**Background**

Schools that teach programming want a robot that pupils can see obey their code. They need a small servo biped humanoid robot that stands on a desk and does gymnastics. The maker is a small IT firm that sells to schools. It assembles with hand tools and buys parts made to its drawings.

**Goals**

- Walk, turn on the spot, stand on one foot, and squat on both feet with the knees bent by 100 degrees. Raise the arms above the shoulders; turn and nod the head.
- Carry a 50 g prop at each hand.
- Held stiff on both feet, stay standing on a surface tilted by 8 degrees in any direction.
- See, hear, speak, measure the distance ahead, and show a short text and a coloured signal.
- One push stops all motion while the pupil's program runs on.
- Survive a stalled joint and a 30 N knock at a fingertip.

**Constraints**

- Storage box, inside: 400 mm high, 200 mm wide, 120 mm deep, with the arms hanging. Mass at most 1.3 kg.
- 100 robots a year. Build cost about €3,500. No money for moulds or press tools that serve one part only.
- The course's computer is a Raspberry Pi 3: 85 x 56 mm, holes on 58 x 49 mm, a 2 x 20 header. Its camera board is 25 x 24 mm, with holes on 21 x 12.5 mm.
- Supply is 7.4 V from a battery that charges in place, or a 7.5 V, 6 A adapter on the same plug.
- The memory card is changed between lessons without tools.
- The feet must not scratch desks.

The designer's answer:

**What one foot and a deep squat ask**

Standing on one foot is the hard case. The supporting hip carries the body and the other leg off to one side. At the 1.3 kg limit I allow 0.7 kg for the body and 0.3 kg a leg. With the hips 48 mm apart the roll torque is (0.7 x 24 + 0.3 x 48) x 9.81 / 1000 = 0.31 N m. Wider hips raise it directly, so they stay that close.

In a 100 degree squat with 80 mm thighs and shins, the knee stands 80 x sin 50 = 61 mm ahead of the load. At that mass limit and with a prop in each hand, about 1.0 kg lies above the two knees, so each holds 4.9 N x 61 mm = 0.30 N m.

**Twenty joints, one servo**

Each leg needs hip yaw, roll and pitch, a knee, and ankle pitch and roll. Without yaw it can't turn on the spot except by skidding. Three joints an arm and two in the neck make twenty.

I choose one 28 g bus servo for all of them: 0.70 N m at stall, 545 deg/s, and an assumed 0.35 N m held for long. Stronger servos in the legs alone would give more margin, but also a second spare, a second set of brackets and a higher price. The cost aim settles it.

The other axes ask, at the 1.11 kg that the design comes to:

- Shoulder pitch and roll, arm level: a 50 g prop at 130 mm asks 0.064 N m and the arm about 0.04.
- Elbow: about 0.04 N m with the prop at 64 mm.
- Head pitch: 50 g at 35 mm, 0.02 N m.
- Hip pitch, leg held straight out: 0.18 kg at about 130 mm, 0.23 N m.
- Ankle roll, load at the sole's outer edge: 10.9 N x 23 mm = 0.25 N m.
- Ankle pitch on one foot: within 0.35 N m while the load stays within 32 mm of the ankle. At the toe it is 0.61 N m, for a moment only.
- Neck and hip yaw: upright axes, so they work against friction and inertia.

**Hips and ankles that cross**

Roll and pitch servos could be stacked, each in its own holder and yoke. With the same brackets that adds 30 + 16 = 46 mm at the hip and again at the ankle, so a robot of 354 mm becomes 446 mm and misses the box. Instead two servos stand crosswise in one block, with their axes meeting at a point. The cross holder grips both cases, and two lugs carry the roll torque from case to case without twisting its web. The roll yoke is driven at one end and rides at the other on a pivot bracket. The ankle uses the same block upside down.

**A frame without moulds**

At 100 a year, a mould for each kind of bracket would cost more than the brackets. Sintered nylon needs no mould, but it is some forty times less stiff than aluminium. A 1.5 mm cheek would grow to about 5 mm, which takes half of the 15 mm between the thighs' screw heads.

So the frame is 5052-H32 sheet, laser-cut, bent where needed and anodised: 37 pieces of 16 kinds. It is 1.2 mm thick for torso, covers, head, pivot brackets and foot plates, 1.5 mm for the other limb pieces and 2 mm for the claws. Every bend has an inside radius of one thickness. Holes close to a bend are drilled after bending.

Most joints have a U over the horn and a free horn, whose outer faces are 28 mm apart. Two M2 screws in the driven cheek, 9 mm apart on one side of the axis, carry a stall: 0.70 N m / 9 mm = 78 N each. Their holes are 2.05 mm, which leaves 0.05 mm of play. The free horn floats along its boss and takes up the yoke's tolerance.

**A torso held apart by its own servos**

Five servos sit between two identical frames and act as the spacers, so no separate box is needed. The computer stands upright behind the rear frame, and an FR4 shield sits on its header.

The battery could go behind that stack, but its case is 18.5 mm deep. The cables on the back plate already reach about 45 mm behind the ankles, so the depth from the toes would be 56 + 45 + 18.5 = 120 mm, with nothing left for screws. It lies between the frames instead, in a sintered PA12 case, whose pockets and cable slots would need several sheet parts.

**Feet**

Each sole reaches 35 mm behind the ankle and 56 mm ahead, and is 36 mm wide, set outward. It is milled from 4 mm acetal, with the screw heads sunk 1.1 mm, so no metal touches the desk. A flat aluminium plate above it spreads the load. Turned over, that plate serves the other foot.

**Hands and head**

A driven gripper would add two servos. The brief asks only for a prop to be carried, so each hand is a fixed fork of two fingers. Beyond the palm a knock gives 30 N x 14 mm over a net section of 10.1 x 2 mm, or 62 MPa.

The head nods 30 degrees each way over a lamp in the neck. The face stands 21.8 mm ahead of the axis, so that its chin passes in front of the lamp.

**Power, the stop and moving cables**

Twenty stalled servos draw about 20 A, and the computer brings that to 22.5. The 780 mAh, 30 C pack gives 23 A, behind a 20 A fuse, which bears such a short peak. As drawn, the red button in the back window only cuts the drives' rail, so a crouching robot sinks and one on a single foot may fall, as the servos have no brakes. A microcontroller on the shield must stand between the computer and the servos' bus; it isn't in the model yet. At one push it is to shut out the computer's commands, read where each servo is and order it to hold there, the legs first. I allow 45 bytes a servo, so at 115,200 bit/s all twenty take 20 x 45 x 10 / 115,200 = 0.08 s. The last one, if it runs at full speed, turns about 43 degrees more by then.

A second push is to cut the drives' rail alone, to free a caught finger, and a hand must then hold the robot. The computer runs on throughout, and is to arm the drives again only after that second push.

With a lead from each servo to the shield, five would have to flex at each hip. Four trunks go instead to hubs in torso and thighs, and a link goes on to each shin. Each leg's trunk flexes only in a 112 mm loop between a clip and a tie. The knee's link runs outside the cheeks, where the joint can't pinch it. The camera's ribbon loops behind the neck without a fold.

**Assembly and service**

Speaker, hubs and five servos go onto the rear frame, and the front frame closes over them. Legs, head, computer stack and covers follow, then the pack, and the arms last. The memory card pulls out by a film tab with all covers on. The pack charges through the left flank. It comes out of the right one after its plug is parted and two screws are out, with that arm raised.

**Check against the brief**

- Size: met; 354 mm high, about 175 mm wide with hanging arms and their leads, 103 mm deep.
- Mass: met at 1.11 kg, to be weighed with its cables.
- Squat: met by range, as equal hip and ankle angles of 50 degrees lie inside 90 and 60. The knee's 0.30 N m is to be tested, because the 0.35 held for long is assumed.
- Arms and head: met; 160 degrees of shoulder roll, 90 of turn and 30 of nod each way.
- One foot: (0.59 x 24 + 0.26 x 48) x 9.81 / 1000 = 0.26 N m at the hip as built. In motion I estimate 0.34 against 0.35, so this is to be tested, as are walking and turning.
- Prop: met on torque, about 0.10 N m at the shoulder.
- Tilt: met by estimate. With the centre of mass about 188 mm up, it stands 10.5 degrees backward, 16 forward and, with the legs parallel, 14 sideways.
- Stalled joint and knock: to be tested. Local peaks at corners and screw holes are one doubt, the gears another: 30 N at a fingertip puts 30 x 0.064 = 1.9 N m on the elbow and 3.9 on the shoulder, against 0.70 at stall. Unless the servo's maker confirms that they yield unharmed, the arms need slip clutches. No fuse trips at one stalled servo's 1 A, so the controller must cut its torque before it overheats.
- Senses and signals: met by camera, microphone, speaker, ranger, display and lamp.
- Stop: not met as drawn. The program runs on, but a crouching robot sinks. With the microcontroller added, one push should make all twenty servos hold within about 0.08 s, whatever the program sends; that is to be tested. Held still, the knees bear 0.30 N m each in the deep squat and the hip 0.26 on one foot, against the assumed 0.35. A single leg bent beyond about 55 degrees is held only for a moment. Holding costs current and heat, and whether a robot stopped in mid-step stays up has to be tested.
- Supply: met at 7.4 V; the 6 A adapter is for slow moves only, as the computer can leave just 3.5 A for the servos, and the controller must cap their draw.
- Computer, camera and card: met; holes on 58 x 49 and 21 x 12.5 mm, a 2 x 20 socket, and a tab to pull.
- Feet: met; the screw heads lie 1.1 mm inside the acetal.
- Cost: not costed; a priced parts list must be set against the €3,500. One servo, repeated brackets and no moulds serve it.

Weak spots remain. On one leg, a knee bent beyond about 55 degrees is above the holding torque and may only be passed through. The hip yaw servo's own bearings carry the sideways moment of the leg, 0.26 N m on one foot; its data must allow that, or a second bearing is needed. The limbs can meet inside their ranges, so the controller must keep them apart, and the arms hang 7 degrees out to pass the thigh hubs. In the deepest nod the chin clears the neck servo by only 0.5 mm; if the bends' tolerances add up to more, it must be trimmed.

design.py (build123d, millimetres) builds the pieces and their assembly, and ends with product, the parts list, where each made piece names the folder of its shop programs. Part 1 of 3:

FILE: design.py
"""A tabletop biped of twenty bus servos in a frame of bent aluminium sheet."""
from functools import partial
from math import acos, atan2, cos, hypot, pi, radians, sin

from build123d import *


# Sheet, and the holes in it. Every bend has an inside radius of one thickness
T = 1.2  # covers and torso frames
YOKE_T = 1.5  # yokes and holders, which bear a stalled servo
CLAW_T = 2  # a fingertip bears a knock of 30 N
BEND, YOKE_BEND = 2 * T, 2 * YOKE_T
M16, M2, M25 = 1.6, 2.0, 2.5
CLEAR_M16, CLEAR_M2, CLEAR_M25 = 1.8, 2.2, 2.7
CLOSE_M2 = 2.05  # in a driven cheek: its two screws carry the torque in shear, with 0.3 degrees of play each way

# Servo. Its frame: z along the output, the horn at +z, the long end of the case toward +y
SERVO_L, SERVO_W, SERVO_H = 35.8, 19.6, 25
HALF = SERVO_W / 2
TAIL = SERVO_L - HALF
CASE = 11  # the faces that brackets seat on
FIT = 0.1  # a side, in every U that goes over a case; each U is bent to a gauge block within 0.1, and its screws draw it shut
SEAT = CASE + FIT
CORNER_INSET, CASE_THREAD = 2.1, 4
SIDE_HOLE, TAIL_HOLE = HALF - CORNER_INSET, TAIL - CORNER_INSET
TAIL_HOLES = [(-SIDE_HOLE, TAIL_HOLE), (SIDE_HOLE, TAIL_HOLE)]
NOSE_HOLES = [(-SIDE_HOLE, -SIDE_HOLE), (SIDE_HOLE, -SIDE_HOLE)]
SEAT_EDGE = TAIL_HOLE - CORNER_INSET  # where a bracket ends on the case
NOSE_R, SEAM_Z, PANEL_END, HORN_PANEL, BOSS_PANEL = 2.5, 5, 21.5, 4, 13
PANEL_HOLE_Y, PANEL_HOLE_D = 15.5, 1.5
HORN, HORN_D, HORN_T, HORN_NECK, HORN_ROOM, HORN_SQUARE = 14, 17, 2.5, 8, 9, 9
HORN_HOLES = [(x * HORN_SQUARE / 2, y * HORN_SQUARE / 2) for y in (-1, 1) for x in (-1, 1)]
CHEEK_HOLES = HORN_HOLES[:2]
SHAFT_D, SHAFT_L, BOSS_D, PLAY = 6, 5, 6, 0.1
LEAD_BORE, LEAD_WELL, LEAD_SLOT = 3.6, 3, 2.8  # the lead rises from a well, and leaves by the boss's end or sideways by its slot
COLLAR_D, COLLAR_T, HORN_CROWN, HIP_CROWN, LEAD_IN = 7.6, 1.2, 1, 0.3, 0.4

# Yokes and holders: reach is from the axis to the outside of the web
CHEEK_R, HUB_HOLE, SLIT = 8.7, 7.8, 2.6
ARM_REACH, NECK_REACH, ROLL_REACH, KNEE_REACH, LONG_REACH = 16, 16, 20, 30, 50
HOLDER_REACH, UPPER_ARM_REACH = 30, 50
THIGH_BOLTS = [(x * HORN_SQUARE / 2, z * 8.4) for z in (-1, 1) for x in (-1, 1)]
TIE_HOLE_Y = 43
TRUNK_TIE = (5.5, 19)  # a hole by each edge of the long yoke's outer cheek; either leg uses the rear one
STANDOUT = 13.5  # from a servo's axis to the outside of a plate that stands beside its case

# Crossed block of hip and ankle: z along the roll axis, from where the axes cross
ROLL_SERVO_Z = 24.5
PIVOT_Z = STANDOUT + HORN - CASE
EAR_TOP, LUG_W, LUG_L = 11.2, 4.5, 4.2
VENT_L, VENT_W, VENT_PITCH, VENT_Z = 18, 2.5, 6, 21

# Claw
FINGER, FINGER_R, TAPER_Y, PALM_FROM, PALM_L = 64, 4, 27, 4, 18
FINGER_HOLES, FINGER_HOLE_D, CLAW_NOTCH_R = (50, 60), 1.5, 4
ELBOW_TWIST = 45
ELBOW_BOLTS = [tuple(Vector(hole).rotate(Axis.Z, ELBOW_TWIST))[:2] for hole in HORN_HOLES]

# Foot, x outward
SOLE_T, FOOT_IN, FOOT_OUT, TOE_Y = 4, 13, 23, -56
HEEL_Y = 35
TOE_IN_R, TOE_OUT_R, HEEL_R = 7, 14, 6
TOE_BOLT = 28
FOOT_BOLTS = [(x * HORN_SQUARE / 2, y) for y in (HORN_SQUARE / 2, -TOE_BOLT) for x in (-1, 1)]
COUNTERBORE_D, COUNTERBORE, SOLE_CHAMFER = 5, 2.7, 0.3

# Skeleton, standing straight
THIGH, SHIN, UPPER_ARM = LONG_REACH + KNEE_REACH, HOLDER_REACH + LONG_REACH, UPPER_ARM_REACH + ARM_REACH
ANKLE_Z = SOLE_T + T + ROLL_REACH
HIP_X, HIP_Z = 24, ANKLE_Z + SHIN + THIGH
HIP_SERVO_Z = HIP_Z + ROLL_REACH + HORN
SHOULDER_SERVO_X, SHOULDER_Z = 26, 289
SHOULDER_X = SHOULDER_SERVO_X + HORN + ARM_REACH
HEAD_Z = SHOULDER_Z + HORN + NECK_REACH
HEIGHT = 354

TOE_OUT, SPLAY, ARM_RAISE, ELBOW_BEND = 7, 3, 63, 20
ARM_HANG = 7  # the least shoulder roll, at which a claw swings past the thigh's hub

# Torso frames, front and rear alike, and what lies between them
FRAME_HOLE = 5.7  # from the outside of the plate to the case screws
FRONT_Y, REAR_Y = -TAIL_HOLE - FRAME_HOLE, SIDE_HOLE + FRAME_HOLE
FLOOR_Z = HIP_SERVO_Z - CASE - T
FRAME_WAIST, FRAME_RIB = (30, 215), (35, 252)
UPPER_WINDOW = 33
FRAME_WINDOWS = [(24, 61, 243), (UPPER_WINDOW, 27, 280.5)]  # width, height, middle
TONGUE_W, TONGUE_GAP, SOUND_HOLE_R = 27.8, 0.4, 11
SPEAKER_D, SPEAKER_H = 27, 5

# The pack lies in a hard case, whose open back the rear frame closes. The case's nose holds the fuse, and is what the right arm meets
BATTERY, BATTERY_Z, CHARGE_SOCKET, CHARGE_DROP = (57, 14, 30), 250.5, (3, 6, 12.5), 4.5
PAD_T, PAD_SQUEEZE, PAD_MARGIN, PACK_PLAY = 2, 0.5, 0.2, 0.3
PACK_WALL, END_WALL, NOSE_WALL, NOSE_FLOOR, NOSE_STEP, NOSE_X, NOSE_EDGE_R = 1.5, 2.7, 2.5, 3, 1.5, 42.5, 2
POCKET = (BATTERY[0] + 2 * PACK_PLAY, BATTERY[1] + PAD_T - PAD_SQUEEZE, BATTERY[2] + 2 * PACK_PLAY)
FUSE_HOLDER, FUSE_Z, LEADS_Z = (8, 14, 16), 245, 262.5
FUSE_X = POCKET[0] / 2 + END_WALL + FUSE_HOLDER[0] / 2
KEY, KEY_X, KEY_PLAY = (5, 1, PACK_WALL), 22, 0.25  # four keys stand in slots of the frame, and take a knock off the two screws
KEYS = [(x * KEY_X, BATTERY_Z + z * (POCKET[2] + PACK_WALL) / 2) for x in (-1, 1) for z in (-1, 1)]
INSERT_D, INSERT_L, INSERT_WELL, INSERT_BOSS = 3.2, 4, 6, 6.6
PACK_SCREWS = [(side * (POCKET[0] + INSERT_BOSS) / 2, 256.5) for side in (-1, 1)]

# Chest
CHEST_GAP = 4
CHEST_Y = FRONT_Y - CHEST_GAP - T
CHEST_EDGE = [(31.3, FLOOR_Z), (35.6, 254), (37, 296)]
BROW_ANGLE, CHEST_LIP = 60, 4
CHEST_SCREWS = [(x * side, z) for x, z in ((31, 274.5), (29.5, 241)) for side in (-1, 1)]
SLOT_H, SLOT_PITCH, UPPER_SLOTS, LOWER_SLOTS = 2.6, 6, (30, 285.3, 3), (23.5, 216, 2)  # length, middle, count
RANGER_Z, RANGER, RANGER_HOLES, RANGER_GAP = 248.5, (20, 45, 1.6), (16.8, 41), 10  # HC-SR04
CAN_D, CAN_L, CAN_PITCH, CAN_MOUTH, GAUZE_PITCH, GAUZE_WIRE = 16, 12, 26, 12.8, 1.6, 0.3
RANGER_PLUG, RANGER_PLUG_X = (17.5, 10.2, 2.6), 24.5  # its right-angle header with the lead's housing on it

# Computer and shield, to the sizes of a Raspberry Pi 3 B and its HAT; x from the card end, y from the HDMI edge
PI_L, PI_W, PI_T, BOARD_R = 85, 56, 1.4, 3
PI_HOLES = [(x, y) for x in (3.5, 61.5) for y in (3.5, 52.5)]
GPIO_AT, PIN_PITCH, HEADER_BASE = (32.5, 52.5), 2.54, 2.5
USB_Y, USB_H, PORT_FACE, CAMERA_PORT = (29, 47), 15.6, 87, (45, 11.5, 5.5)
MIC_PORT_Z, USB_PLUG = 12.2, (10, 12, 4.5)
CARD, CARD_OUT, CARD_UNDER, CARD_SOCKET = (15, 11, 0.8), 2.5, 0.3, (11.5, 12, 1.4)  # microSD
PULL_TAB = (30, 8, 0.2)
PI_Z, PI_GAP, SHIELD_GAP, BACK_GAP = 212, 3, 11, 8
STACK = [(y - PI_W / 2, PI_Z + x) for x, y in PI_HOLES]
INSULATOR_T, INSULATOR_TOP, WIRE_NOTCH = 0.3, 296, (10, 5, 6)  # its notch: x, width, depth
PI_Y = REAR_Y + INSULATOR_T + PI_GAP
SHIELD_L, SHIELD_T = 65, 1.6
SHIELD_Y = PI_Y + PI_T + SHIELD_GAP
BREAKOUT_AT, BUTTON_AT, CONVERTER_AT, SPEAKER_PORT = (32.5, 44.7), (55.8, 24), (24.6, 27), (10.3, 25.5)
ACCELEROMETER_AT, ACCELEROMETER, AMPLIFIER_AT, AMPLIFIER = (44.5, 27), (14.5, 18), (20.6, 14.5), (14, 12)
LEG_PORTS, BODY_PORTS, PORT_H = {-1: (4, 21), 1: (4, 35)}, {-1: (10.3, 15.5), 1: (10.3, 35.5)}, 6
RANGER_PORT, LAMP_PORT, DISPLAY_PORT, INLET_AT = (37, 3.3), (46.2, 3.3), (54.6, 3.3), (12.5, 4.8)  # along the edge that faces the right flank
INLET_PITCH, INLET_HOLE, SWITCH_AT = 6, 2.15, (54, 16.2)

# Back plate
BACK_Y = SHIELD_Y + SHIELD_T + BACK_GAP + T
BACK_W, BACK_TOP, BACK_WINDOW, BACK_SILL, BACK_LINTEL = 59, 301, 39, 212.5, 271
BACK_FLOOR, CARD_NOTCH = 22, (20, 18)
POST_D, POST_H = 5, 5  # a post under each of its four screws stands prouder than the trunks, and takes a backward fall
DISPLAY, DISPLAY_Z = (30, 14), 291
DISPLAY_T, GLASS_SUNK, DISPLAY_PAD, DISPLAY_PAD_X = 3.5, 0.4, (22, 14, 2), 6

# Head and neck
FACE_Y = -21.8  # in the deepest nod the chin passes in front of the lamp and its bezel
CHIN_Z, FACE_GAP = 312, 4.5
FACE_X = SEAT + T + FACE_GAP + FIT + T
LEAD_ARCH = 9  # in the right cheek, round the head servo's lead
FACE_BACK, JAW_Y, NAPE_Z, CROWN_Z, NAPE_R = 12, -14, 315.5, 348, 3  # the face's cheeks taper toward the back
LENS_Z, LENS_HOLE, VISOR_H, VISOR_END = 332.4, 8, 2.2, -9
CREST_Z, CREST_W, CREST_L, NOTCH_W = 349, 12, 4, (14.4, 17)
CAMERA, CAMERA_HOLES, CAMERA_GAP, CAMERA_DROP = (25, 24, 1), (21, 12.5), 1.5, 9.5  # Raspberry Pi camera
CAMERA_SCREWS = [(x * CAMERA_HOLES[0] / 2, y * CAMERA_HOLES[1]) for y in (0, 1) for x in (-1, 1)]
CAMERA_PLATE = (26, 3)  # width, and how far it reaches under the lens
LAMP_Z, LAMP_HOLE, LAMP_D, THROAT_W, THROAT_TOP, THROAT_OUT = 308.8, 6, 4.8, 29, 313.2, 14.3

# Bus hubs
HUB, HUB_EARS, HUB_HOLES, HUB_PORT_PITCH, HUB_PLUG = (10.5, 26, 12), (7.5, 38.5, 1.5), 34, 4.2, 2
SERVO_PLUG, TRUNK_PLUG, INLET = (8, 3.2), (10, 5), 5  # the last of a hub's six ports is its inlet
LINK_PLUG = 1.5  # the inlet has a twin in the end beside it, for the link from thigh to shin
LEG_HUB_ALONG, LEG_HUB_Y = 28, -9.5
BODY_HUB_X, BODY_HUB_Y, BODY_HUB_Z = UPPER_WINDOW / 2 - T, (FRONT_Y + REAR_Y) / 2, 273
HUB_TAB_HOLE = BODY_HUB_Y - HUB_HOLES / 2 - FRONT_Y

# At the right flank the battery plug hangs on its wires
PLUG, PLUG_AT = (10, 22, 12), (-35.5, 25, 219)

# Cables, and the small ties that take their pull off plugs and solder
TRUNK, POWER, STRAND, WIRE, TWIST = 3.8, 2.4, 1.3, 0.9, 20
POWER_BEND = 8  # the radius of the pack's wires
LINK_BOW = (2.5, 24, 0.5)  # the slack of the knee's link: how far forward it has bowed, at what height from the knee, and its slope there
RIBBON_W, RIBBON_T, RIBBON_STRANDS = 16, 0.6, 18
TIE, SMALL_TIE = (2.5, 1), (1.8, 0.8)  # width, thickness
TIED_AT = (16.4, 10.9)  # a leg's trunk is tied on the rear edge of the thigh's outer cheek
RELIEF_X, RELIEF_Z = 24.2, 243  # the hole in each side strip of the back plate, by which a body trunk is tied
CLIP_W, CLIP_T, CLIP_REACH, CLIP_TILT = 6, 1, 6, 15  # the P-clips of the legs' trunks, under the lower posts
LAMP_TIE_Y, LAMP_TIE_PITCH = 6, 3.8  # two holes in the neck yoke's right cheek
LAMP_TIES = [(-LAMP_TIE_Y, HEAD_Z - LAMP_Z + k * LAMP_TIE_PITCH / 2) for k in (-1, 1)]

X, Y, Z = Vector(1, 0, 0), Vector(0, 1, 0), Vector(0, 0, 1)
UP = (Align.CENTER, Align.CENTER, Align.MIN)
DOWN = (Align.CENTER, Align.CENTER, Align.MAX)
FLIP = Rot(0, 180, 0)


def front(y):
    """The upright plane at y, seen from the front: its x and y are the robot's x and z."""
    return Plane.XZ.offset(-y)


def flange(root, along, toward, length, angle=90, t=T):
    """Section of a bend and the straight after it. The sheet's outside runs along to root and there turns toward."""
    turn, middle = radians(angle), Vector(0, 2 * t)
    out, on = Vector(sin(turn), -cos(turn)), Vector(cos(turn), sin(turn)) * length
    outer, inner = middle + out * 2 * t, middle + out * t
    with BuildSketch(Plane(root, x_dir=along, z_dir=along.cross(toward))) as section:
        with BuildLine():
            RadiusArc((0, 0), outer, -2 * t)
            Polyline(outer, outer + on, inner + on, inner)
            RadiusArc(inner, (0, t), t)
            Line((0, t), (0, 0))
        make_face()
    return section.sketch


def channel(reach, tip, low, high, t):
    """Section of a U with its web at y = reach, its legs down to y = tip, and their insides at z = low and high."""
    with BuildSketch(Plane.YZ) as section:
        with Locations((reach, (low + high) / 2)):
            RectangleRounded(reach - tip + 2 * t, high - low + 2 * t, 2 * t, align=(Align.MAX, Align.CENTER))
        with Locations((reach - t, (low + high) / 2)):
            RectangleRounded(reach - tip + 2 * t, high - low, t, align=(Align.MAX, Align.CENTER), mode=Mode.SUBTRACT)
        with Locations((tip, 0)):
            Rectangle(8 * t, 4 * (high - low), align=(Align.MAX, Align.CENTER), mode=Mode.SUBTRACT)
    return section.sketch


def cheek(reach, slit, t):
    """Outline of a yoke's cheek: it tapers to a round end, with the hub's hole and the lead's slit."""
    root = reach - 2 * t
    touch = atan2(root, HALF) - acos(CHEEK_R / hypot(HALF, root))
    x, y = CHEEK_R * cos(touch), CHEEK_R * sin(touch)
    with BuildSketch() as outline:
        with BuildLine():
            Polyline((x, y), (HALF, root), (HALF, reach), (-HALF, reach), (-HALF, root), (-x, y))
            ThreePointArc((-x, y), (0, -CHEEK_R), (x, y))
        make_face()
        Circle(HUB_HOLE / 2, mode=Mode.SUBTRACT)
        if slit:
            Rectangle(SLIT, 2 * CHEEK_R, align=(Align.CENTER, Align.MAX), mode=Mode.SUBTRACT)
    return outline.sketch


def yoke(reach, bolts, hub_hole=False, slit=True, low=-HORN, high=HORN, t=YOKE_T):
    """A U over horn (high) and free horn (low), with bolts (x, z) through its web."""
    with BuildPart() as piece:
        extrude(channel(reach, -2 * CHEEK_R, low, high, t), SERVO_W, both=True)
        extrude(cheek(reach, slit, t), high - low, both=True, mode=Mode.INTERSECT)
        for face, hole in ((high + t, CLOSE_M2), (low, CLEAR_M2)):
            with Locations(*[(*spot, face) for spot in CHEEK_HOLES]):
                Cylinder(hole / 2, t, align=DOWN, mode=Mode.SUBTRACT)
        with BuildSketch(front(reach)):
            with Locations(*bolts):
                Circle(CLEAR_M2 / 2)
            if hub_hole:
                Circle(HUB_HOLE / 2)
        extrude(amount=t, mode=Mode.SUBTRACT)
    return piece.part


def holder(reach, bolts=(), t=YOKE_T):
    """A U over the long end of a servo's case, with bolts (x, z) through its web."""
    with BuildPart() as piece:
        extrude(channel(reach, SEAT_EDGE, -SEAT, SEAT, t), HALF, both=True)
        with Locations(*TAIL_HOLES):
            Hole(CLEAR_M16 / 2)
        if bolts:
            with Locations(front(reach)), Locations(*bolts):
                Hole(CLEAR_M2 / 2)
    return piece.part


def foot_outline():
    with BuildSketch() as outline:
        Polygon((-FOOT_IN, TOE_Y), (FOOT_OUT, TOE_Y), (FOOT_OUT, HEEL_Y), (-FOOT_IN, HEEL_Y), align=None)
        toe_in, toe_out = outline.vertices().group_by(Axis.Y)[0].sort_by(Axis.X)
        fillet(toe_in, TOE_IN_R)
        fillet(outline.vertices().sort_by_distance(toe_out.center())[0], TOE_OUT_R)
        fillet(outline.vertices().group_by(Axis.Y)[-1], HEEL_R)
        with Locations(*FOOT_BOLTS):
            Circle(CLEAR_M2 / 2, mode=Mode.SUBTRACT)
    return outline.sketch


# ---- The frame: 37 pieces of 16 kinds


def make_arm_yoke():
    return yoke(ARM_REACH, HORN_HOLES, hub_hole=True)


def make_knee_yoke():
    return yoke(KNEE_REACH, THIGH_BOLTS)


def make_long_yoke():
    with BuildPart() as piece:
        add(yoke(LONG_REACH, HORN_HOLES + THIGH_BOLTS))
        with Locations((0, TIE_HOLE_Y)):
            Hole(CLEAR_M25 / 2)
        with Locations((0, TRUNK_TIE[1], -HORN)), GridLocations(2 * TRUNK_TIE[0], 0, 2, 1):
            Cylinder(CLEAR_M25 / 2, YOKE_T, align=DOWN, mode=Mode.SUBTRACT)
    return piece.part


def make_roll_yoke():
    toe_bolts = [(x, TOE_BOLT) for x, _ in CHEEK_HOLES]
    return yoke(ROLL_REACH, HORN_HOLES + toe_bolts, hub_hole=True, slit=False, low=-PIVOT_Z, high=ROLL_SERVO_Z + HORN)


def make_neck_yoke():
    """Its +x is the front, where a third flange carries the lamp."""
    root, width = THROAT_OUT - BEND, 2 * (HORN - T)
    with BuildPart() as piece:
        add(yoke(NECK_REACH, HORN_HOLES, hub_hole=True, t=T))
        with Locations((HALF, NECK_REACH, 0)):
            Box(root - HALF, T, width, align=(Align.MIN, Align.MAX, Align.CENTER))
        extrude(flange((root, NECK_REACH, 0), X, -Y, T), width / 2, both=True)
        with BuildSketch(Plane.YZ.offset(THROAT_OUT)):
            with Locations((HEAD_Z - THROAT_TOP, 0)):
                Rectangle(NECK_REACH - BEND - T - HEAD_Z + THROAT_TOP, THROAT_W, align=(Align.MIN, Align.CENTER))
        extrude(amount=-T)
        with BuildSketch(Plane.YZ.offset(THROAT_OUT)):
            with Locations((HEAD_Z - LAMP_Z, 0)):
                Circle(LAMP_HOLE / 2)
        extrude(amount=-T, mode=Mode.SUBTRACT)
        with Locations(*[(*spot, -HORN) for spot in LAMP_TIES]):
            Cylinder(CLEAR_M2 / 2, T, align=DOWN, mode=Mode.SUBTRACT)
    return piece.part


def make_knee_holder():
    return holder(HOLDER_REACH, HORN_HOLES)


def make_upper_arm():
    return holder(UPPER_ARM_REACH, ELBOW_BOLTS)


def make_head_holder():
    """Its -x is the front, where a third flange carries the camera."""
    root, lens, (plate_w, under) = STANDOUT - BEND, LENS_Z - HEAD_Z, CAMERA_PLATE
    with BuildPart() as piece:
        add(holder(HOLDER_REACH, t=T))
        with Locations((-HALF, HOLDER_REACH, 0)):
            Box(root - HALF, T, SERVO_W, align=(Align.MAX, Align.MAX, Align.CENTER))
        extrude(flange((-root, HOLDER_REACH, 0), -X, -Y, T), HALF, both=True)
        with BuildSketch(Plane.YZ.offset(-STANDOUT)):
            with Locations((lens - under, 0)):
                Rectangle(HOLDER_REACH - BEND - lens + under, plate_w, align=(Align.MIN, Align.CENTER))
            with Locations(*[(lens + up, across) for across, up in CAMERA_SCREWS[:2]]):
                Circle(CLEAR_M2 / 2, mode=Mode.SUBTRACT)
        extrude(amount=T)
    return piece.part


def make_cross_holder():
    """Holds the pitch servo between two side flanges, and the roll servo between an end flange and two lugs.
    The lugs are bent in from the side flanges, so that the roll torque passes from case to case without twisting the vented web."""
    half, root, lug_root = SEAT - YOKE_T, ROLL_SERVO_Z + SEAT - YOKE_T, ROLL_SERVO_Z - SEAT - YOKE_BEND
    with BuildPart() as piece:
        with Locations((0, HOLDER_REACH, -HALF)):
            Box(2 * half, YOKE_T, root + HALF, align=(Align.CENTER, Align.MAX, Align.MIN))
        for start, way, width in (((half, HOLDER_REACH, 0), X, HALF), ((-half, HOLDER_REACH, 0), -X, HALF), ((0, HOLDER_REACH, root), Z, half)):
            extrude(flange(start, way, -Y, HOLDER_REACH - YOKE_BEND - SEAT_EDGE, t=YOKE_T), width, both=True)
        for side in (-1, 1):  # lugs
            with Locations((side * (SEAT + YOKE_T / 2), SEAT_EDGE + LUG_W / 2, HALF)):
                Box(YOKE_T, LUG_W, lug_root - HALF, align=UP)
            extrude(flange((side * (SEAT + YOKE_T), SEAT_EDGE + LUG_W / 2, lug_root), Z, -side * X, LUG_L, t=YOKE_T), LUG_W / 2, both=True)
        with Locations(*TAIL_HOLES):
            Hole(CLEAR_M16 / 2)
        with Locations(Plane.ZY), Locations(*TAIL_HOLES):
            Hole(CLEAR_M16 / 2)
        with BuildSketch(front(HOLDER_REACH)):
            with Locations((0, VENT_Z)), GridLocations(VENT_PITCH, 0, 2, 1):
                SlotOverall(VENT_L, VENT_W, rotation=90)
        extrude(amount=YOKE_T, mode=Mode.SUBTRACT)
    return piece.part


def make_pivot_bracket():
    """A round-ended plate on the roll axis, with two ears along the short end of the pitch servo."""
    half, ear = SEAT - T, EAR_TOP - SIDE_HOLE + CORNER_INSET
    with BuildPart() as piece:
        with BuildSketch(Plane.XY.offset(-STANDOUT)):
            Rectangle(2 * half, EAR_TOP, align=(Align.CENTER, Align.MAX))
            Circle(half)
            Circle(CLEAR_M25 / 2, mode=Mode.SUBTRACT)
        extrude(amount=T)
        for side in (-1, 1):
            extrude(flange((side * half, ear / 2 - EAR_TOP, -STANDOUT), side * X, Z, STANDOUT - BEND + HALF), ear / 2, both=True)
        with Locations(Plane.ZY):
            Hole(HORN_ROOM)
            with Locations(*NOSE_HOLES):
                Hole(CLEAR_M16 / 2)
    return piece.part


def make_claw():
    """Two tapered fingers on the elbow servo, joined by a palm along their rear edges."""
    tip = FINGER - FINGER_R
    touch = atan2(TAPER_Y - tip, HALF) + acos(FINGER_R / hypot(HALF, tip - TAPER_Y))
    x, y = FINGER_R * cos(touch), tip + FINGER_R * sin(touch)
    along, out = Vector(sin(touch), cos(touch)), Vector(-cos(touch), sin(touch))
    palm = Vector(-HALF, TAPER_Y) + along * (PALM_FROM + PALM_L / 2)
    with BuildPart() as piece:
        with BuildSketch(Plane.XY.offset(SEAT)):
            with BuildLine():
                Polyline((-x, y), (-HALF, TAPER_Y), (-HALF, SEAT_EDGE), (HALF, SEAT_EDGE), (HALF, TAPER_Y), (x, y))
                ThreePointArc((x, y), (0, FINGER), (-x, y))
            make_face()
            with Locations((0, SEAT_EDGE)):
                Circle(CLAW_NOTCH_R, mode=Mode.SUBTRACT)
            with Locations(*TAIL_HOLES):
                Circle(CLEAR_M16 / 2, mode=Mode.SUBTRACT)
            with Locations(*[(0, at) for at in FINGER_HOLES]):
                Circle(FINGER_HOLE_D / 2, mode=Mode.SUBTRACT)
        extrude(amount=CLAW_T, dir=Z)
        extrude(flange(palm + Z * (SEAT + CLAW_T), out, -Z, SEAT - CLAW_T, t=CLAW_T), PALM_L / 2, both=True)
        mirror(about=Plane.XY)
    return piece.part


def make_foot_plate():
    with BuildPart() as piece:
        extrude(foot_outline(), T)
    return piece.part


def make_torso_frame():
    """A tray with its outside on y = 0. Its four flanges take the corner screws of the torso's five servos, and two tabs in its window the ears of the hubs."""
    tab = FRAME_HOLE + CORNER_INSET - BEND
    foot_x, foot_z, wide, top = HIP_X + HALF, FLOOR_Z + BEND, SHOULDER_SERVO_X + CASE - T, SHOULDER_Z + HALF
    edge = [(foot_x, foot_z), (foot_x, foot_z + BEND), FRAME_WAIST, FRAME_RIB, (wide, SHOULDER_Z - HALF), (wide, top)]
    middle = (REAR_Y - FRONT_Y) / 2
    seats = [Plane((0, REAR_Y, SHOULDER_Z + CASE), x_dir=X, z_dir=Z)]
    seats += [Plane((side * HIP_X, REAR_Y, FLOOR_Z), x_dir=X, z_dir=Z) for side in (-1, 1)]
    seats += [Plane((side * (SHOULDER_SERVO_X + CASE + T / 2) - T / 2, REAR_Y, SHOULDER_Z), x_dir=-Z, z_dir=X) for side in (-1, 1)]
    with BuildPart() as piece:
        with BuildSketch(front(T)):
            Polygon(*edge, *[(-x, z) for x, z in reversed(edge)], align=None)
            for width, height, z in FRAME_WINDOWS:
                with Locations((0, z)):
                    RectangleRounded(width, height, 2, mode=Mode.SUBTRACT)
            with Locations((0, RANGER_Z)):  # a bay that lets the ranger's plug pass
                RectangleRounded(RANGER_PLUG_X + 1.5, RANGER_PLUG[1] + 3, 2, align=(Align.MAX, Align.CENTER), mode=Mode.SUBTRACT)
            with Locations(*KEYS):
                Rectangle(KEY[0] + 2 * KEY_PLAY, KEY[2] + 2 * KEY_PLAY, mode=Mode.SUBTRACT)
            with Locations(*CHEST_SCREWS, *PACK_SCREWS):
                Circle(CLEAR_M2 / 2, mode=Mode.SUBTRACT)
            with Locations(*STACK):
                Circle(CLEAR_M25 / 2, mode=Mode.SUBTRACT)
        extrude(amount=T)
        extrude(flange((0, 0, top), Z, Y, tab), HALF, both=True)
        extrude(flange((0, 0, foot_z), -Z, Y, tab), foot_x, both=True)
        for side in (-1, 1):
            extrude(flange((side * wide, 0, SHOULDER_Z), side * X, Y, tab), HALF, both=True)
            extrude(flange((side * UPPER_WINDOW / 2, 0, BODY_HUB_Z), -side * X, Y, tab), HUB_EARS[0] / 2, both=True)
        with Locations(Plane.YZ), Locations((HUB_TAB_HOLE, BODY_HUB_Z)):
            Hole(CLEAR_M2 / 2)
        with BuildSketch(Plane.XY.offset(FLOOR_Z)):  # half of the speaker's floor
            with Locations((0, BEND + tab)):
                Rectangle(TONGUE_W, middle - TONGUE_GAP / 2 - BEND - tab, align=(Align.CENTER, Align.MIN))
            with Locations((0, middle)):
                Circle(SOUND_HOLE_R, mode=Mode.SUBTRACT)
        extrude(amount=T)
        with BuildSketch(*seats):
            Circle(HORN_ROOM)
            with Locations(*NOSE_HOLES):
                Circle(CLEAR_M16 / 2)
        extrude(amount=T, mode=Mode.SUBTRACT)
    return piece.part


def make_chest_plate():
    """Its outside lies on y = 0."""
    low, mid, (half, top) = CHEST_EDGE
    with BuildPart() as piece:
        with BuildSketch(front(T)):
            with BuildLine():
                Line((0, low[1]), low)
                ThreePointArc(low, mid, (half, top))
                Line((half, top), (0, top))
                mirror(about=Plane.YZ)
            make_face()
            for length, z, count in (UPPER_SLOTS, LOWER_SLOTS):
                with Locations((0, z)), GridLocations(0, SLOT_PITCH, 1, count):
                    RectangleRounded(length, SLOT_H, 1, mode=Mode.SUBTRACT)
            with Locations((0, RANGER_Z)):
                with GridLocations(0, CAN_PITCH, 1, 2):
                    Circle(CAN_D / 2 + 0.2, mode=Mode.SUBTRACT)
                with GridLocations(*RANGER_HOLES, 2, 2):
                    Circle(CLEAR_M16 / 2, mode=Mode.SUBTRACT)
            with Locations(*CHEST_SCREWS):
                Circle(CLEAR_M2 / 2, mode=Mode.SUBTRACT)
        extrude(amount=T)
        extrude(flange((0, 0, top), Z, Y, CHEST_LIP, BROW_ANGLE), half, both=True)
    return piece.part


def make_back_plate():
    """Its outside lies on y = 0. Its floor is notched for a fingertip at the memory card."""
    root = FLOOR_Z + BEND
    with BuildPart() as piece:
        with BuildSketch(front(0)) as plate:
            with Locations((0, root)):
                Rectangle(BACK_W, BACK_TOP - root, align=(Align.CENTER, Align.MIN))
            fillet(plate.vertices().group_by(Axis.Y)[-1], 2)
            with Locations((0, (BACK_SILL + BACK_LINTEL) / 2)):
                RectangleRounded(BACK_WINDOW, BACK_LINTEL - BACK_SILL, 0.6, mode=Mode.SUBTRACT)
            with Locations((0, DISPLAY_Z)):
                Rectangle(DISPLAY[0] + 0.4, DISPLAY[1] + 0.4, mode=Mode.SUBTRACT)
            with Locations(*STACK, *[(side * RELIEF_X, RELIEF_Z) for side in (-1, 1)]):
                Circle(CLEAR_M25 / 2, mode=Mode.SUBTRACT)
        extrude(amount=T)
        extrude(flange((0, 0, root), -Z, -Y, BACK_FLOOR), BACK_W / 2, both=True)
        with BuildSketch(Plane.XY.offset(FLOOR_Z)):
            with Locations((0, -BEND - BACK_FLOOR)):
                RectangleRounded(CARD_NOTCH[0], 2 * CARD_NOTCH[1], 4)
        extrude(amount=T, mode=Mode.SUBTRACT)
    return piece.part


def make_face_plate():
    """A U open to the back, with the visor's slit round its front and a crest bent out of its top edge."""
    root = FACE_X - BEND
    with BuildPart() as piece:
        with Locations((0, FACE_Y, CHIN_Z)):
            Box(2 * root, T, HEIGHT - CHIN_Z, align=(Align.CENTER, Align.MIN, Align.MIN))
        for side in (-1, 1):
            extrude(flange((side * root, FACE_Y, (CHIN_Z + HEIGHT) / 2), side * X, Y, FACE_BACK - FACE_Y - BEND), (HEIGHT - CHIN_Z) / 2, both=True)
        with BuildSketch(Plane.YZ) as profile:
            Polygon((FACE_Y, CHIN_Z), (JAW_Y, CHIN_Z), (FACE_BACK, NAPE_Z), (FACE_BACK, CROWN_Z), (JAW_Y, HEIGHT), (FACE_Y, HEIGHT), align=None)
            fillet(profile.vertices().group_by(Axis.X)[-1], NAPE_R)
            with Locations((FACE_Y, LENS_Z)):
                SlotOverall(2 * (VISOR_END - FACE_Y), VISOR_H, mode=Mode.SUBTRACT)
            with Locations(*[(y, HEAD_Z + z) for y, z in TAIL_HOLES]):
                Circle(CLEAR_M16 / 2, mode=Mode.SUBTRACT)
        extrude(amount=2 * FACE_X, both=True, mode=Mode.INTERSECT)
        with BuildSketch(Plane.YZ.offset(-FACE_X)), Locations((0, HEAD_Z)):
            Circle(LEAD_ARCH)
        extrude(amount=T, mode=Mode.SUBTRACT)
        with BuildSketch(front(FACE_Y + T)):
            with Locations((0, LENS_Z)):
                Circle(LENS_HOLE / 2)
            low, high = (width / 2 for width in NOTCH_W)
            Polygon((-low, CREST_Z), (low, CREST_Z), (high, HEIGHT), (-high, HEIGHT), align=None)
        extrude(amount=T, mode=Mode.SUBTRACT)
        with Locations((0, FACE_Y, CREST_Z)):
            Box(CREST_W, T, T / 2, align=(Align.CENTER, Align.MIN, Align.MIN))
        extrude(flange((0, FACE_Y, CREST_Z + T / 2), Z, Y, CREST_L, BROW_ANGLE), CREST_W / 2, both=True)
    return piece.part


# ---- Other made pieces


def make_left_sole():
    with BuildPart() as piece:
        extrude(foot_outline(), SOLE_T)
        chamfer(piece.faces().sort_by(Axis.Z)[0].outer_wire().edges(), SOLE_CHAMFER)
        with Locations(*FOOT_BOLTS):
            Cylinder(COUNTERBORE_D / 2, COUNTERBORE, align=UP, mode=Mode.SUBTRACT)
    return piece.part


def make_right_sole():
    with BuildPart() as piece:
        mirror(make_left_sole(), about=Plane.YZ)
    return piece.part


def make_battery_case():
    """Its rim lies on y = 0, against the rear frame. Walls stop the pack at both ends; the leads are laid into slots from the open back."""
    (length, depth, height), slot = POCKET, POWER + 2 * PACK_PLAY
    end, outside, nose_depth = length / 2 + END_WALL, height + 2 * PACK_WALL, depth + NOSE_STEP
    floor, rim = BATTERY_Z - outside / 2, (Align.CENTER, Align.MAX, Align.CENTER)
    with BuildPart() as piece:
        with Locations((0, 0, BATTERY_Z)):
            Box(2 * end, depth + PACK_WALL, outside, align=rim)
        with BuildSketch(front(0)) as nose:
            with Locations((-length / 2, BATTERY_Z)):
                Rectangle(NOSE_X - length / 2, outside, align=(Align.MAX, Align.CENTER))
            fillet(nose.vertices().group_by(Axis.X)[0], NOSE_EDGE_R)
        extrude(amount=nose_depth + PACK_WALL)
        with Locations((0, 0, BATTERY_Z)):
            Box(*POCKET, align=rim, mode=Mode.SUBTRACT)
        with Locations((-end, 0, floor + NOSE_FLOOR)):  # the fuse's chamber
            Box(NOSE_X - NOSE_WALL - end, nose_depth, outside - NOSE_FLOOR - PACK_WALL, align=(Align.MAX, Align.MAX, Align.MIN), mode=Mode.SUBTRACT)
        with BuildSketch(front(0)), Locations(*PACK_SCREWS):
            RectangleRounded(INSERT_BOSS, INSERT_BOSS, END_WALL)
        extrude(amount=depth + PACK_WALL)
        with Locations(front(0) * FLIP), Locations(*[(-x, z) for x, z in PACK_SCREWS]):
            Hole(INSERT_D / 2, INSERT_WELL)
        with Locations((-end + END_WALL / 2, 0, LEADS_Z)):  # the leads' way into the chamber, and out of it
            Box(END_WALL, nose_depth - (FUSE_HOLDER[1] - slot) / 2, slot, align=rim, mode=Mode.SUBTRACT)
        with Locations((-FUSE_X, 0, floor + NOSE_FLOOR / 2)):
            Box(slot, nose_depth - (FUSE_HOLDER[1] - slot) / 2, NOSE_FLOOR, align=rim, mode=Mode.SUBTRACT)
        with Locations((end - END_WALL / 2, 0, BATTERY_Z - CHARGE_DROP)):  # the charging socket's
            Box(END_WALL, depth - (BATTERY[1] - CHARGE_SOCKET[1]) / 2 + PACK_PLAY, CHARGE_SOCKET[2] + 2 * PACK_PLAY, align=rim, mode=Mode.SUBTRACT)
        with Locations(*[(x, 0, z) for x, z in KEYS]):
            Box(*KEY, align=(Align.CENTER, Align.MIN, Align.CENTER))
        chamfer(piece.edges().group_by(Axis.Y)[-1], LEAD_IN)
    return piece.part


def make_battery_pad():
    """It fills the case's open back, a little wider than the pack all round, and is squeezed by a quarter when the case is screwed down."""
    with BuildPart() as piece:
        with BuildSketch():
            RectangleRounded(BATTERY[0] + 2 * PAD_MARGIN, BATTERY[2] + 2 * PAD_MARGIN, 0.5)
        extrude(amount=PAD_T)
    return piece.part


def make_display_pad():
    """Squeezed by a quarter between the display and the computer's USB sockets, it keeps the display's tape pressed."""
    with BuildPart() as piece:
        with BuildSketch():
            RectangleRounded(*DISPLAY_PAD[:2], 1)
        extrude(amount=DISPLAY_PAD[2])
    return piece.part


def make_insulator():
    """It lies between the rear frame and the computer, on y = 0."""
    x, width, depth = WIRE_NOTCH
    with BuildPart() as piece:
        with BuildSketch(front(INSULATOR_T)):
            with Locations((0, (PI_Z - 1 + INSULATOR_TOP) / 2)):
                RectangleRounded(PI_W + 2, INSULATOR_TOP - PI_Z + 1, BOARD_R)
            with Locations(*STACK):
                Circle(CLEAR_M25 / 2, mode=Mode.SUBTRACT)
            with Locations((x, PI_Z)):
                SlotOverall(2 * depth, width, rotation=90, mode=Mode.SUBTRACT)
        extrude(amount=INSULATOR_T)
    return piece.part


def make_shield():
    """The bare board, with the outline and holes of a Raspberry Pi HAT."""
    with BuildPart() as piece:
        with BuildSketch():
            RectangleRounded(SHIELD_L, PI_W, BOARD_R, align=Align.MIN)
        extrude(amount=SHIELD_T)
        with Locations(*PI_HOLES):
            Hole(CLEAR_M25 / 2)
        with Locations(INLET_AT), GridLocations(INLET_PITCH, 0, 2, 1):
            Hole(INLET_HOLE / 2)
    return piece.part


# ---- Bought units


def make_servo_case():
    with BuildPart() as piece:
        with BuildSketch() as outline:
            with Locations((0, -HALF)):
                Rectangle(SERVO_W, SERVO_L, align=(Align.CENTER, Align.MIN))
            fillet(outline.vertices().group_by(Axis.Y)[0], NOSE_R)
            fillet(outline.vertices().group_by(Axis.Y)[-1], 1)
        extrude(amount=CASE, both=True)
        with BuildSketch(Plane.YZ), Locations(*[(y, z) for y in (-HALF, TAIL) for z in (-CASE, CASE)]):  # lead-ins at both ends
            RegularPolygon(LEAD_IN, 4)
        extrude(amount=HALF, both=True, mode=Mode.SUBTRACT)
        for side, start in ((1, HORN_PANEL), (-1, BOSS_PANEL)):  # raised panels with ribbed edges
            with BuildSketch(Plane.XY.offset(side * CASE)):
                with Locations((0, start)):
                    Rectangle(SERVO_W, PANEL_END - start, align=(Align.CENTER, Align.MIN))
                Circle(HORN_ROOM, mode=Mode.SUBTRACT)
                with Locations((0, (BOSS_PANEL + PANEL_END) / 2)), GridLocations(SERVO_W, 2, 2, 3):
                    Rectangle(1.6, 0.8, mode=Mode.SUBTRACT)
            extrude(amount=SERVO_H / 2 - CASE, dir=side * Z)
        with Locations(*[(x * HALF, (TAIL - HALF) / 2, z * SEAM_Z) for x in (-1, 1) for z in (-1, 1)]):  # seams of the three-part case
            Box(0.4, SERVO_L, 0.4, mode=Mode.SUBTRACT)
        with Locations((0, 0, -CASE)):
            Cylinder(BOSS_D / 2, HORN - CASE, align=DOWN)
            chamfer(piece.edges().sort_by(Axis.Z)[0], LEAD_IN)
            Box(BOSS_D, LEAD_SLOT, HORN - CASE, align=DOWN, mode=Mode.SUBTRACT)
        with Locations((0, 0, -HORN)):
            Cylinder(LEAD_BORE / 2, HORN - CASE + LEAD_WELL, align=UP, mode=Mode.SUBTRACT)
        with Locations((0, PANEL_HOLE_Y, -CASE)):
            Cylinder(PANEL_HOLE_D / 2, SERVO_H / 2 - CASE, align=DOWN, mode=Mode.SUBTRACT)
        with Locations((0, 0, CASE)):
            Hole((SHAFT_D + PLAY) / 2, SHAFT_L + PLAY)
        with Locations(Plane.XY.offset(CASE), Plane.XY.offset(-CASE)), Locations(*TAIL_HOLES, *NOSE_HOLES):
            Cylinder(M16 / 2, 2 * CASE_THREAD, mode=Mode.SUBTRACT)
    return piece.part


def make_servo_horn():
    """The output shaft with its horn."""
    with BuildPart() as piece:
        with Locations((0, 0, HORN)):
            Cylinder(HORN_D / 2, HORN_T, align=DOWN)
            chamfer(piece.edges().sort_by(Axis.Z)[-1], LEAD_IN)
            Cylinder(HORN_NECK / 2, HORN - CASE - PLAY, align=DOWN)
            Cylinder(SHAFT_D / 2, HORN - CASE + SHAFT_L, align=DOWN)
            Hole(M25 / 2, 6)
        with Locations(*HORN_HOLES):
            Hole(M2 / 2)
    return piece.part


def make_free_horn():
    """It floats along its boss, and so takes up the tolerance of the yoke's width. The lead slips in by a slit, which lies under the cheek's own, between its two screws."""
    with BuildPart() as piece:
        with Locations((0, 0, -HORN)):
            Cylinder(HORN_D / 2, HORN_T, align=UP)
            chamfer(piece.edges().sort_by(Axis.Z)[0], LEAD_IN)
        with Locations((0, 0, HORN_T - HORN)):
            CounterSinkHole((BOSS_D + PLAY) / 2, (BOSS_D + PLAY) / 2 + LEAD_IN, counter_sink_angle=90)
            Box(SLIT, HORN_D, HORN_T, align=(Align.CENTER, Align.MAX, Align.MAX), mode=Mode.SUBTRACT)
        with Locations(*HORN_HOLES):
            Hole(M2 / 2)
    return piece.part


def port(k):
    """How far along a hub its k-th plug stands."""
    return (2.5 - k) * HUB_PORT_PITCH


def make_hub():
    """It lies on z = 0; five servo plugs and the trunk's wider one stand on its top, and the link's in its end, over the ear."""
    with BuildPart() as piece:
        Box(*HUB, align=UP)
        fillet(piece.edges().filter_by(Axis.Z), 0.6)
        with BuildSketch():
            RectangleRounded(*HUB_EARS[:2], 1.5)
            with GridLocations(0, HUB_HOLES, 1, 2):
                Circle(CLEAR_M25 / 2, mode=Mode.SUBTRACT)
        extrude(amount=HUB_EARS[2])
        with Locations(*[(0, port(k), HUB[2]) for k in range(INLET)]):
            Box(*SERVO_PLUG, HUB_PLUG, align=UP)
        with Locations((0, port(INLET), HUB[2])):
            Box(*TRUNK_PLUG, HUB_PLUG, align=UP)
        with Locations((0, -HUB[1] / 2, HUB_EARS[2])):
            Box(TRUNK_PLUG[0] - 1, LINK_PLUG, TRUNK_PLUG[1], align=(Align.CENTER, Align.MAX, Align.MIN))
    return piece.part


def make_computer():
    with BuildPart() as piece:
        with BuildSketch():
            RectangleRounded(PI_L, PI_W, BOARD_R, align=Align.MIN)
            with Locations(*PI_HOLES):
                Circle(2.75 / 2, mode=Mode.SUBTRACT)
        extrude(amount=PI_T)
        sockets = [((PORT_FACE - 8.75, y), (17.5, 13.2, USB_H)) for y in USB_Y] + [((PORT_FACE - 10.6, 10.25), (21.2, 16, 13.5))]
        sockets += [((32, 4.3), (15, 11.5, 6.2)), ((10.6, 1.8), (7.6, 5.6, 2.8)), ((53.5, 6), (7, 12, 6))]  # HDMI, power, audio
        sockets += [(CAMERA_PORT[:2], (4, 22, CAMERA_PORT[2])), ((27, 31), (14, 14, 1.2)), (GPIO_AT, (20 * PIN_PITCH, 2 * PIN_PITCH, HEADER_BASE))]
        for at, size in sockets:
            with Locations((*at, PI_T)):
                Box(*size, align=UP)
        with Locations((*GPIO_AT, PI_T + HEADER_BASE)), GridLocations(0, PIN_PITCH, 1, 2):
            Box(19 * PIN_PITCH + 0.6, 0.6, 6, align=UP)
        with Locations(*[(PORT_FACE, y, PI_T + z) for y in USB_Y for z in (3.7, MIC_PORT_Z)]):
            Box(*USB_PLUG, align=(Align.MAX, Align.CENTER, Align.CENTER), mode=Mode.SUBTRACT)
        with Locations((PORT_FACE, 10.25, PI_T + 6.5)):
            Box(14, 11.8, 8.5, align=(Align.MAX, Align.CENTER, Align.CENTER), mode=Mode.SUBTRACT)
        with Locations((CARD[0] - CARD_OUT, PI_W / 2, 0)):
            with Locations((0.5, 0, 0)):
                Box(*CARD_SOCKET, align=(Align.MAX, Align.CENTER, Align.MAX))
            with Locations((0, 0, -CARD_UNDER - CARD[2] / 2)):
                Box(*CARD[:2], CARD[2] - 0.04, align=(Align.MAX, Align.CENTER, Align.CENTER), mode=Mode.SUBTRACT)
    return piece.part


def make_memory_card():
    """In the computer's frame. A film tab on its end turns under the back plate's floor and ends behind it, where two fingers take it."""
    length, width, film = PULL_TAB
    turn, face = FLOOR_Z - PI_Z - 2 * film, -CARD_UNDER - CARD[2]
    with BuildPart() as piece:
        with Locations((-CARD_OUT, PI_W / 2, face)):
            Box(*CARD, align=(Align.MIN, Align.CENTER, Align.MIN))
        with Locations((turn, PI_W / 2, face)):
            Box(-CARD_OUT - turn, width, film, align=(Align.MIN, Align.CENTER, Align.MIN))
            Box(film, width, length, align=(Align.MIN, Align.CENTER, Align.MIN))
    return piece.part


def make_socket():
    """The shield's 2 x 20 socket, hanging from z = 0."""
    height = SHIELD_GAP - HEADER_BASE
    with BuildPart() as piece:
        Box(20 * PIN_PITCH, 2 * PIN_PITCH, height, align=DOWN)
        with Locations((0, 0, -height)), GridLocations(0, PIN_PITCH, 1, 2):
            Box(19 * PIN_PITCH + 1, 1, 6.5, align=UP, mode=Mode.SUBTRACT)
    return piece.part


def module(size):
    """A small board that stands on two strips of pins, with its chip and the pins' soldered ends on top."""
    with BuildPart() as piece:
        with GridLocations(0, size[1] - 2.8, 1, 2):
            Box(size[0] - 1.5, 2.5, HEADER_BASE, align=UP)
        with Locations((0, 0, HEADER_BASE)):
            Box(*size, 1.6, align=UP)
            Box(3, 3, 2.6, align=UP)
        with Locations((0, 0, HEADER_BASE + 1.6)), GridLocations(PIN_PITCH, size[1] - 2.8, 5, 2):
            Cone(0.85, 0.3, 1, align=UP)
    return piece.part


def make_accelerometer():
    return module(ACCELEROMETER)


def make_amplifier():
    return module(AMPLIFIER)


def make_microphone():
    """A USB stick microphone; its plug points to -x from the face of the port."""
    with BuildPart() as piece:
        with BuildSketch():
            Circle(10)
            split(bisect_by=Plane.YZ)
        extrude(amount=3, both=True)
        Box(*USB_PLUG[:2], USB_PLUG[2] + 0.04, align=(Align.MAX, Align.CENTER, Align.CENTER))
    return piece.part


def make_display():
    """Its board lies under z = 0, and the glass stands in the window, short of the plate's face."""
    with BuildPart() as piece:
        Box(DISPLAY[0] + 5, DISPLAY[1] + 5, DISPLAY_T, align=DOWN)
        Box(*DISPLAY, T - GLASS_SUNK, align=UP)
        with Locations((0, 0, T - GLASS_SUNK)):
            Box(DISPLAY[0] - 3, DISPLAY[1] - 3, 0.3, align=DOWN, mode=Mode.SUBTRACT)
    return piece.part

def make_ranger():
    """Its board lies under z = 0; header and plug stand out from the middle of a long edge."""
    with BuildPart() as piece:
        Box(*RANGER, align=DOWN)
        with GridLocations(*RANGER_HOLES, 2, 2):
            Hole(CLEAR_M16 / 2)
        with GridLocations(0, CAN_PITCH, 1, 2):
            Cylinder(CAN_D / 2, CAN_L, align=UP)
        fillet(piece.edges().group_by(Axis.Z)[-1], 0.6)
        with Locations((0, 0, CAN_L)), GridLocations(0, CAN_PITCH, 1, 2):
            Hole(CAN_MOUTH / 2, 3)
        with BuildSketch(Plane.XY.offset(CAN_L - 1)), GridLocations(0, CAN_PITCH, 1, 2):
            Circle(CAN_MOUTH / 2 + GAUZE_WIRE)
            with GridLocations(GAUZE_PITCH, GAUZE_PITCH, 8, 8):
                Rectangle(GAUZE_PITCH - GAUZE_WIRE, GAUZE_PITCH - GAUZE_WIRE, mode=Mode.SUBTRACT)
        extrude(amount=GAUZE_WIRE)
        with Locations((0, 0, CAN_L - 3)), GridLocations(0, CAN_PITCH, 1, 2):
            Cone(4, 0.8, 1.2, align=UP)
        with Locations((-RANGER_PLUG_X, 0, -RANGER[2])):
            Box(*RANGER_PLUG, align=(Align.MIN, Align.CENTER, Align.MAX))
    return piece.part


def make_camera():
    """Its board lies on z = 0 with the lens at the origin, and the ribbon's socket behind its lower edge."""
    with BuildPart() as piece:
        with BuildSketch():
            with Locations((0, -CAMERA_DROP)):
                RectangleRounded(*CAMERA[:2], 2, align=(Align.CENTER, Align.MIN))
            with Locations(*CAMERA_SCREWS):
                Circle(CLEAR_M2 / 2, mode=Mode.SUBTRACT)
        extrude(amount=CAMERA[2])
        Box(8.5, 8.5, 4, align=UP)
        Cylinder(3.7, 6.4, align=UP)
        with Locations((0, 0, 6.4)):
            CounterBoreHole(1.5, 2.7, 0.3, 0.6)
        with Locations((0, -CAMERA_DROP, 0)):
            Box(20, 5.5, 2.5, align=(Align.CENTER, Align.MIN, Align.MAX))
    return piece.part


def make_lamp_bezel():
    """A rubber ring that snaps into the sheet, whose outside lies on z = 0."""
    with BuildPart() as piece:
        Cylinder(3.7, 0.8, align=UP)
        Cylinder(LAMP_HOLE / 2, T, align=DOWN)
        with Locations((0, 0, -T)):
            Cone(LAMP_HOLE / 2 - 0.1, LAMP_HOLE / 2 + 0.3, 0.6, align=DOWN)
        Hole((LAMP_D - 0.4) / 2)  # stretched 9% by the lamp
    return piece.part


def make_lamp():
    """A straw-hat LED with the top of its flange on z = 0."""
    with BuildPart() as piece:
        Cylinder(LAMP_D / 2, 3.6, align=UP)
        fillet(piece.edges().sort_by(Axis.Z)[-1], 1.4)
        Cylinder(2.8, 0.7, align=DOWN)
    return piece.part


def make_speaker():
    with BuildPart() as piece:
        Cylinder(SPEAKER_D / 2, 2.5, align=UP)
        Cylinder(7, SPEAKER_H, align=UP)
        Cone(10.5, 4, 1.5, align=UP, mode=Mode.SUBTRACT)
    return piece.part


def make_battery():
    """Its charging socket, with the cells' middle tap and the thermistor, looks out of the left flank."""
    with BuildPart() as piece:
        Box(*BATTERY)
        fillet(piece.edges().filter_by(Axis.X), 1.5)
        with Locations(Plane.YZ.offset(BATTERY[0] / 2)), Locations((0, -CHARGE_DROP)):
            Box(*CHARGE_SOCKET[1:], CHARGE_SOCKET[0], align=UP)
            Box(CHARGE_SOCKET[1] - 1.6, CHARGE_SOCKET[2] - 1.6, CHARGE_SOCKET[0], align=UP, mode=Mode.SUBTRACT)
    return piece.part


def cable_tie(corners, r, head_at, size=TIE):
    """A tie drawn tight round a bundle: its sheet's corners first, then the two at the top, which a cable of radius r rounds. Its head stands at head_at."""
    width, t = size
    with BuildPart() as piece:
        with BuildSketch() as bundle:
            Polygon(*corners, align=None)
            fillet(bundle.vertices().group_by(Axis.Y)[-1], r - 0.1)
            held = bundle.sketch
            offset(amount=t)
            with Locations(head_at):
                Rectangle(3 * t, 4 * t, align=(Align.MIN, Align.CENTER))
            add(held, mode=Mode.SUBTRACT)
        extrude(amount=width / 2, both=True)
    return piece.part


def upright(left, right, low, high):
    return (left, low), (right, low), (right, high), (left, high)


def make_relief_tie(under=POWER):
    """Through a side strip of the back plate, round its edge, the body trunk on it and the pack's two wires under it; x outward, y from the strip's inside."""
    left, right = RELIEF_X + TIE[1] / 2, BACK_W / 2
    return cable_tie(upright(left, right, -under, T + TRUNK), TRUNK / 2, Location(((left + right) / 2, -under), -90))


def make_trunk_tie():
    """The same on the left strip, which has no wires under it."""
    return make_relief_tie(under=0)


def make_leg_tie():
    """Through a long yoke's hole, round the cheek's rear edge and the trunk on it; x outward, y to the rear."""
    (x, y), r, hole = TIED_AT, TRUNK / 2, TRUNK_TIE[0] + TIE[1] / 2
    return cable_tie([(HORN, hole), (HORN + YOKE_T, hole), (x + r, y - 1), (x + r, y + r), (HORN, y + r)], r, Location((x, y + r), 90))


def make_link_tie():
    """Through a hub's ear, round its outer edge and the knee's link; x outward from the hole, y to the rear."""
    left, top = TIE[1] / 2, HUB_EARS[2] + TRUNK
    return cable_tie(upright(left, left + TRUNK, 0, top), TRUNK / 2, Location((left + TRUNK / 2, top), 90))


def make_neck_tie():
    """Through the two holes of the neck yoke's cheek, round the lamp's lead; y inward from the cheek's outside. Its head lies at the lower hole, under the sweep of the face."""
    half = (LAMP_TIE_PITCH - SMALL_TIE[1]) / 2
    return cable_tie(upright(-half, half, 0, T + 2 * WIRE), WIRE, Location((SMALL_TIE[1] - half, 0), -90), SMALL_TIE)


def make_lamp_tie():
    """Through the rear frame's spare hole, round its edge and the lamp's lead behind it; x outward, y from the frame's inside."""
    left, right, top = CHEST_SCREWS[1][0] + SMALL_TIE[1] / 2, SHOULDER_SERVO_X + CASE - T, T + 2 * WIRE
    return cable_tie(upright(left, right, 0, top), WIRE, Location(((left + right) / 2, top), 90), SMALL_TIE)


def make_trunk_clip():
    """A P-clip that its screw has drawn shut. It lies on z = 0, and the trunk runs along x."""
    r = TRUNK / 2 + CLIP_T
    with BuildPart() as piece:
        with BuildSketch():
            Circle(CLIP_W / 2)
            Rectangle(CLIP_W, CLIP_REACH, align=(Align.CENTER, Align.MAX))
            Circle(CLEAR_M25 / 2, mode=Mode.SUBTRACT)
        extrude(amount=2 * CLIP_T)
        with Locations(Plane.YZ), Locations((-CLIP_REACH, r)):
            Cylinder(r, CLIP_W)
            Hole(TRUNK / 2)
    return piece.part


def make_battery_plug():
    """A mated pair, lying fore and aft, so that no wire hangs under it."""
    with BuildPart() as piece:
        Box(*PLUG)
        fillet(piece.edges().filter_by(Axis.Y), 2)
        with BuildSketch(Plane.XZ):  # the seam between plug and socket
            Rectangle(PLUG[0], PLUG[2])
            RectangleRounded(PLUG[0] - 0.8, PLUG[2] - 0.8, 1.6, mode=Mode.SUBTRACT)
        extrude(amount=0.2, both=True, mode=Mode.SUBTRACT)
    return piece.part


def make_fuse_holder():
    with BuildPart() as piece:
        Box(*FUSE_HOLDER)
        fillet(piece.edges(), 1)
        with BuildSketch(Plane.XZ):  # the seam of its cap
            Rectangle(FUSE_HOLDER[0], FUSE_HOLDER[2])
            RectangleRounded(FUSE_HOLDER[0] - 0.8, FUSE_HOLDER[2] - 0.8, 0.6, mode=Mode.SUBTRACT)
        extrude(amount=0.2, both=True, mode=Mode.SUBTRACT)
    return piece.part


# ---- Fasteners

ISO, JCIS = "ISO7045", "JCIS 10-70 No. 0 type 3 pan head screw"
PAN_HEADS = {(ISO, M2): (4, 1.6), (ISO, M25): (5, 2.1), (JCIS, M16): (2.8, 0.8), (JCIS, M2): (3.5, 0.9), (JCIS, M25): (4, 1)}
PITCH = {M16: 0.35, M2: 0.4, M25: 0.45}


def make_screw(standard, d, length):
    head_d, head_h = PAN_HEADS[standard, d]
    with BuildPart() as piece:
        with BuildSketch(Plane.XZ):
            with BuildLine():
                Polyline((0.3 * head_d, head_h), (0, head_h), (0, -length), (d / 2, -length), (d / 2, 0), (head_d / 2, 0), (head_d / 2, 0.45 * head_h))
                RadiusArc((head_d / 2, 0.45 * head_h), (0.3 * head_d, head_h), -head_d / 2)
            make_face()
        revolve(axis=Axis.Z)
        with Locations((0, 0, head_h)), PolarLocations(0, 2, angular_range=180):
            Box(0.5 * head_d, 0.25 * d, head_h, mode=Mode.SUBTRACT)
    return piece.part


def make_insert():
    """A heat-set insert, flush with z = 0."""
    with BuildPart() as piece:
        Cylinder(INSERT_D / 2 + 0.02, INSERT_L, align=DOWN)
        Hole(M2 / 2)
    return piece.part


def make_horn_screw(crown):
    """Its washer head pilots the bracket on the horn. At the hip yaw the crown is low, for the thigh's cheek passes under it."""
    with BuildPart() as piece:
        Cylinder(COLLAR_D / 2, COLLAR_T, align=UP)
        chamfer(piece.edges().sort_by(Axis.Z)[0], 0.3)
        with Locations((0, 0, COLLAR_T)):
            Cone(2.3, 2.3 - 0.6 * crown, crown, align=UP)
        Cylinder(M25 / 2, 5, align=DOWN)
        with Locations((0, 0, COLLAR_T + crown)), PolarLocations(0, 2, angular_range=180):
            Box(2.6, 0.6, 2, mode=Mode.SUBTRACT)
    return piece.part


def make_nut():
    with BuildPart() as piece:
        with BuildSketch():
            RegularPolygon(2, 6, major_radius=False, rotation=30)
            Circle(M2 / 2, mode=Mode.SUBTRACT)
        extrude(amount=1.6)
    return piece.part


def make_spacer(outside, bore, length):
    with BuildPart() as piece:
        Cylinder(outside / 2, length, align=UP)
        Hole(bore / 2)
    return piece.part


def make_standoff(d, flats, length, depth, stud):
    with BuildPart() as piece:
        with BuildSketch():
            RegularPolygon(flats / 2, 6, major_radius=False)
        extrude(amount=length)
        with Locations((0, 0, length)):
            Hole(d / 2, depth)
        if stud:
            Cylinder(d / 2, stud, align=DOWN)
    return piece.part


# d, across flats, length, depth of thread, stud
STANDOFFS = {"Chest standoff": (M2, 4, CHEST_GAP, 3, 3), "Ranger standoff": (M16, 3, RANGER_GAP, RANGER_GAP, 0), "Face standoff": (M16, 3, FACE_GAP, 3, 4.5),
             "Computer standoff": (M25, 4.5, PI_GAP, PI_GAP, 0), "Shield standoff": (M25, 4.5, SHIELD_GAP, SHIELD_GAP, 0), "Back standoff": (M25, 4.5, BACK_GAP, 5, 6)}
# outside, bore, length
SPACERS = {"Camera spacer": (4, CLEAR_M2, CAMERA_GAP), "Pivot stud": (BOSS_D, M25, HORN - CASE),
           "Upper post": (POST_D, CLEAR_M25, POST_H), "Lower post": (POST_D, CLEAR_M25, POST_H - 2 * CLIP_T)}
SCREWS = {"Frame screw": (JCIS, M16, 4.5), "Case screw": (JCIS, M16, 5), "Face screw": (JCIS, M16, 3.5),
          "Cover screw": (JCIS, M2, 3.5), "Cheek screw": (JCIS, M2, 4), "Camera screw": (JCIS, M2, 6), "Web screw": (ISO, M2, 5), "Sole screw": (ISO, M2, 6),
          "Board screw": (ISO, M25, 10), "Pivot screw": (ISO, M25, 4), "Computer screw": (JCIS, M25, 10), "Battery screw": (JCIS, M2, 5)}
# By the sheet's thickness: the screws go 2.9 to 3.4 into a case, and 2.3 to 2.5 into a horn, which is all that it has
CASE_SCREW, HORN_SCREW = {T: "Frame screw", YOKE_T: "Case screw", CLAW_T: "Case screw"}, {T: "Cover screw", YOKE_T: "Cheek screw"}
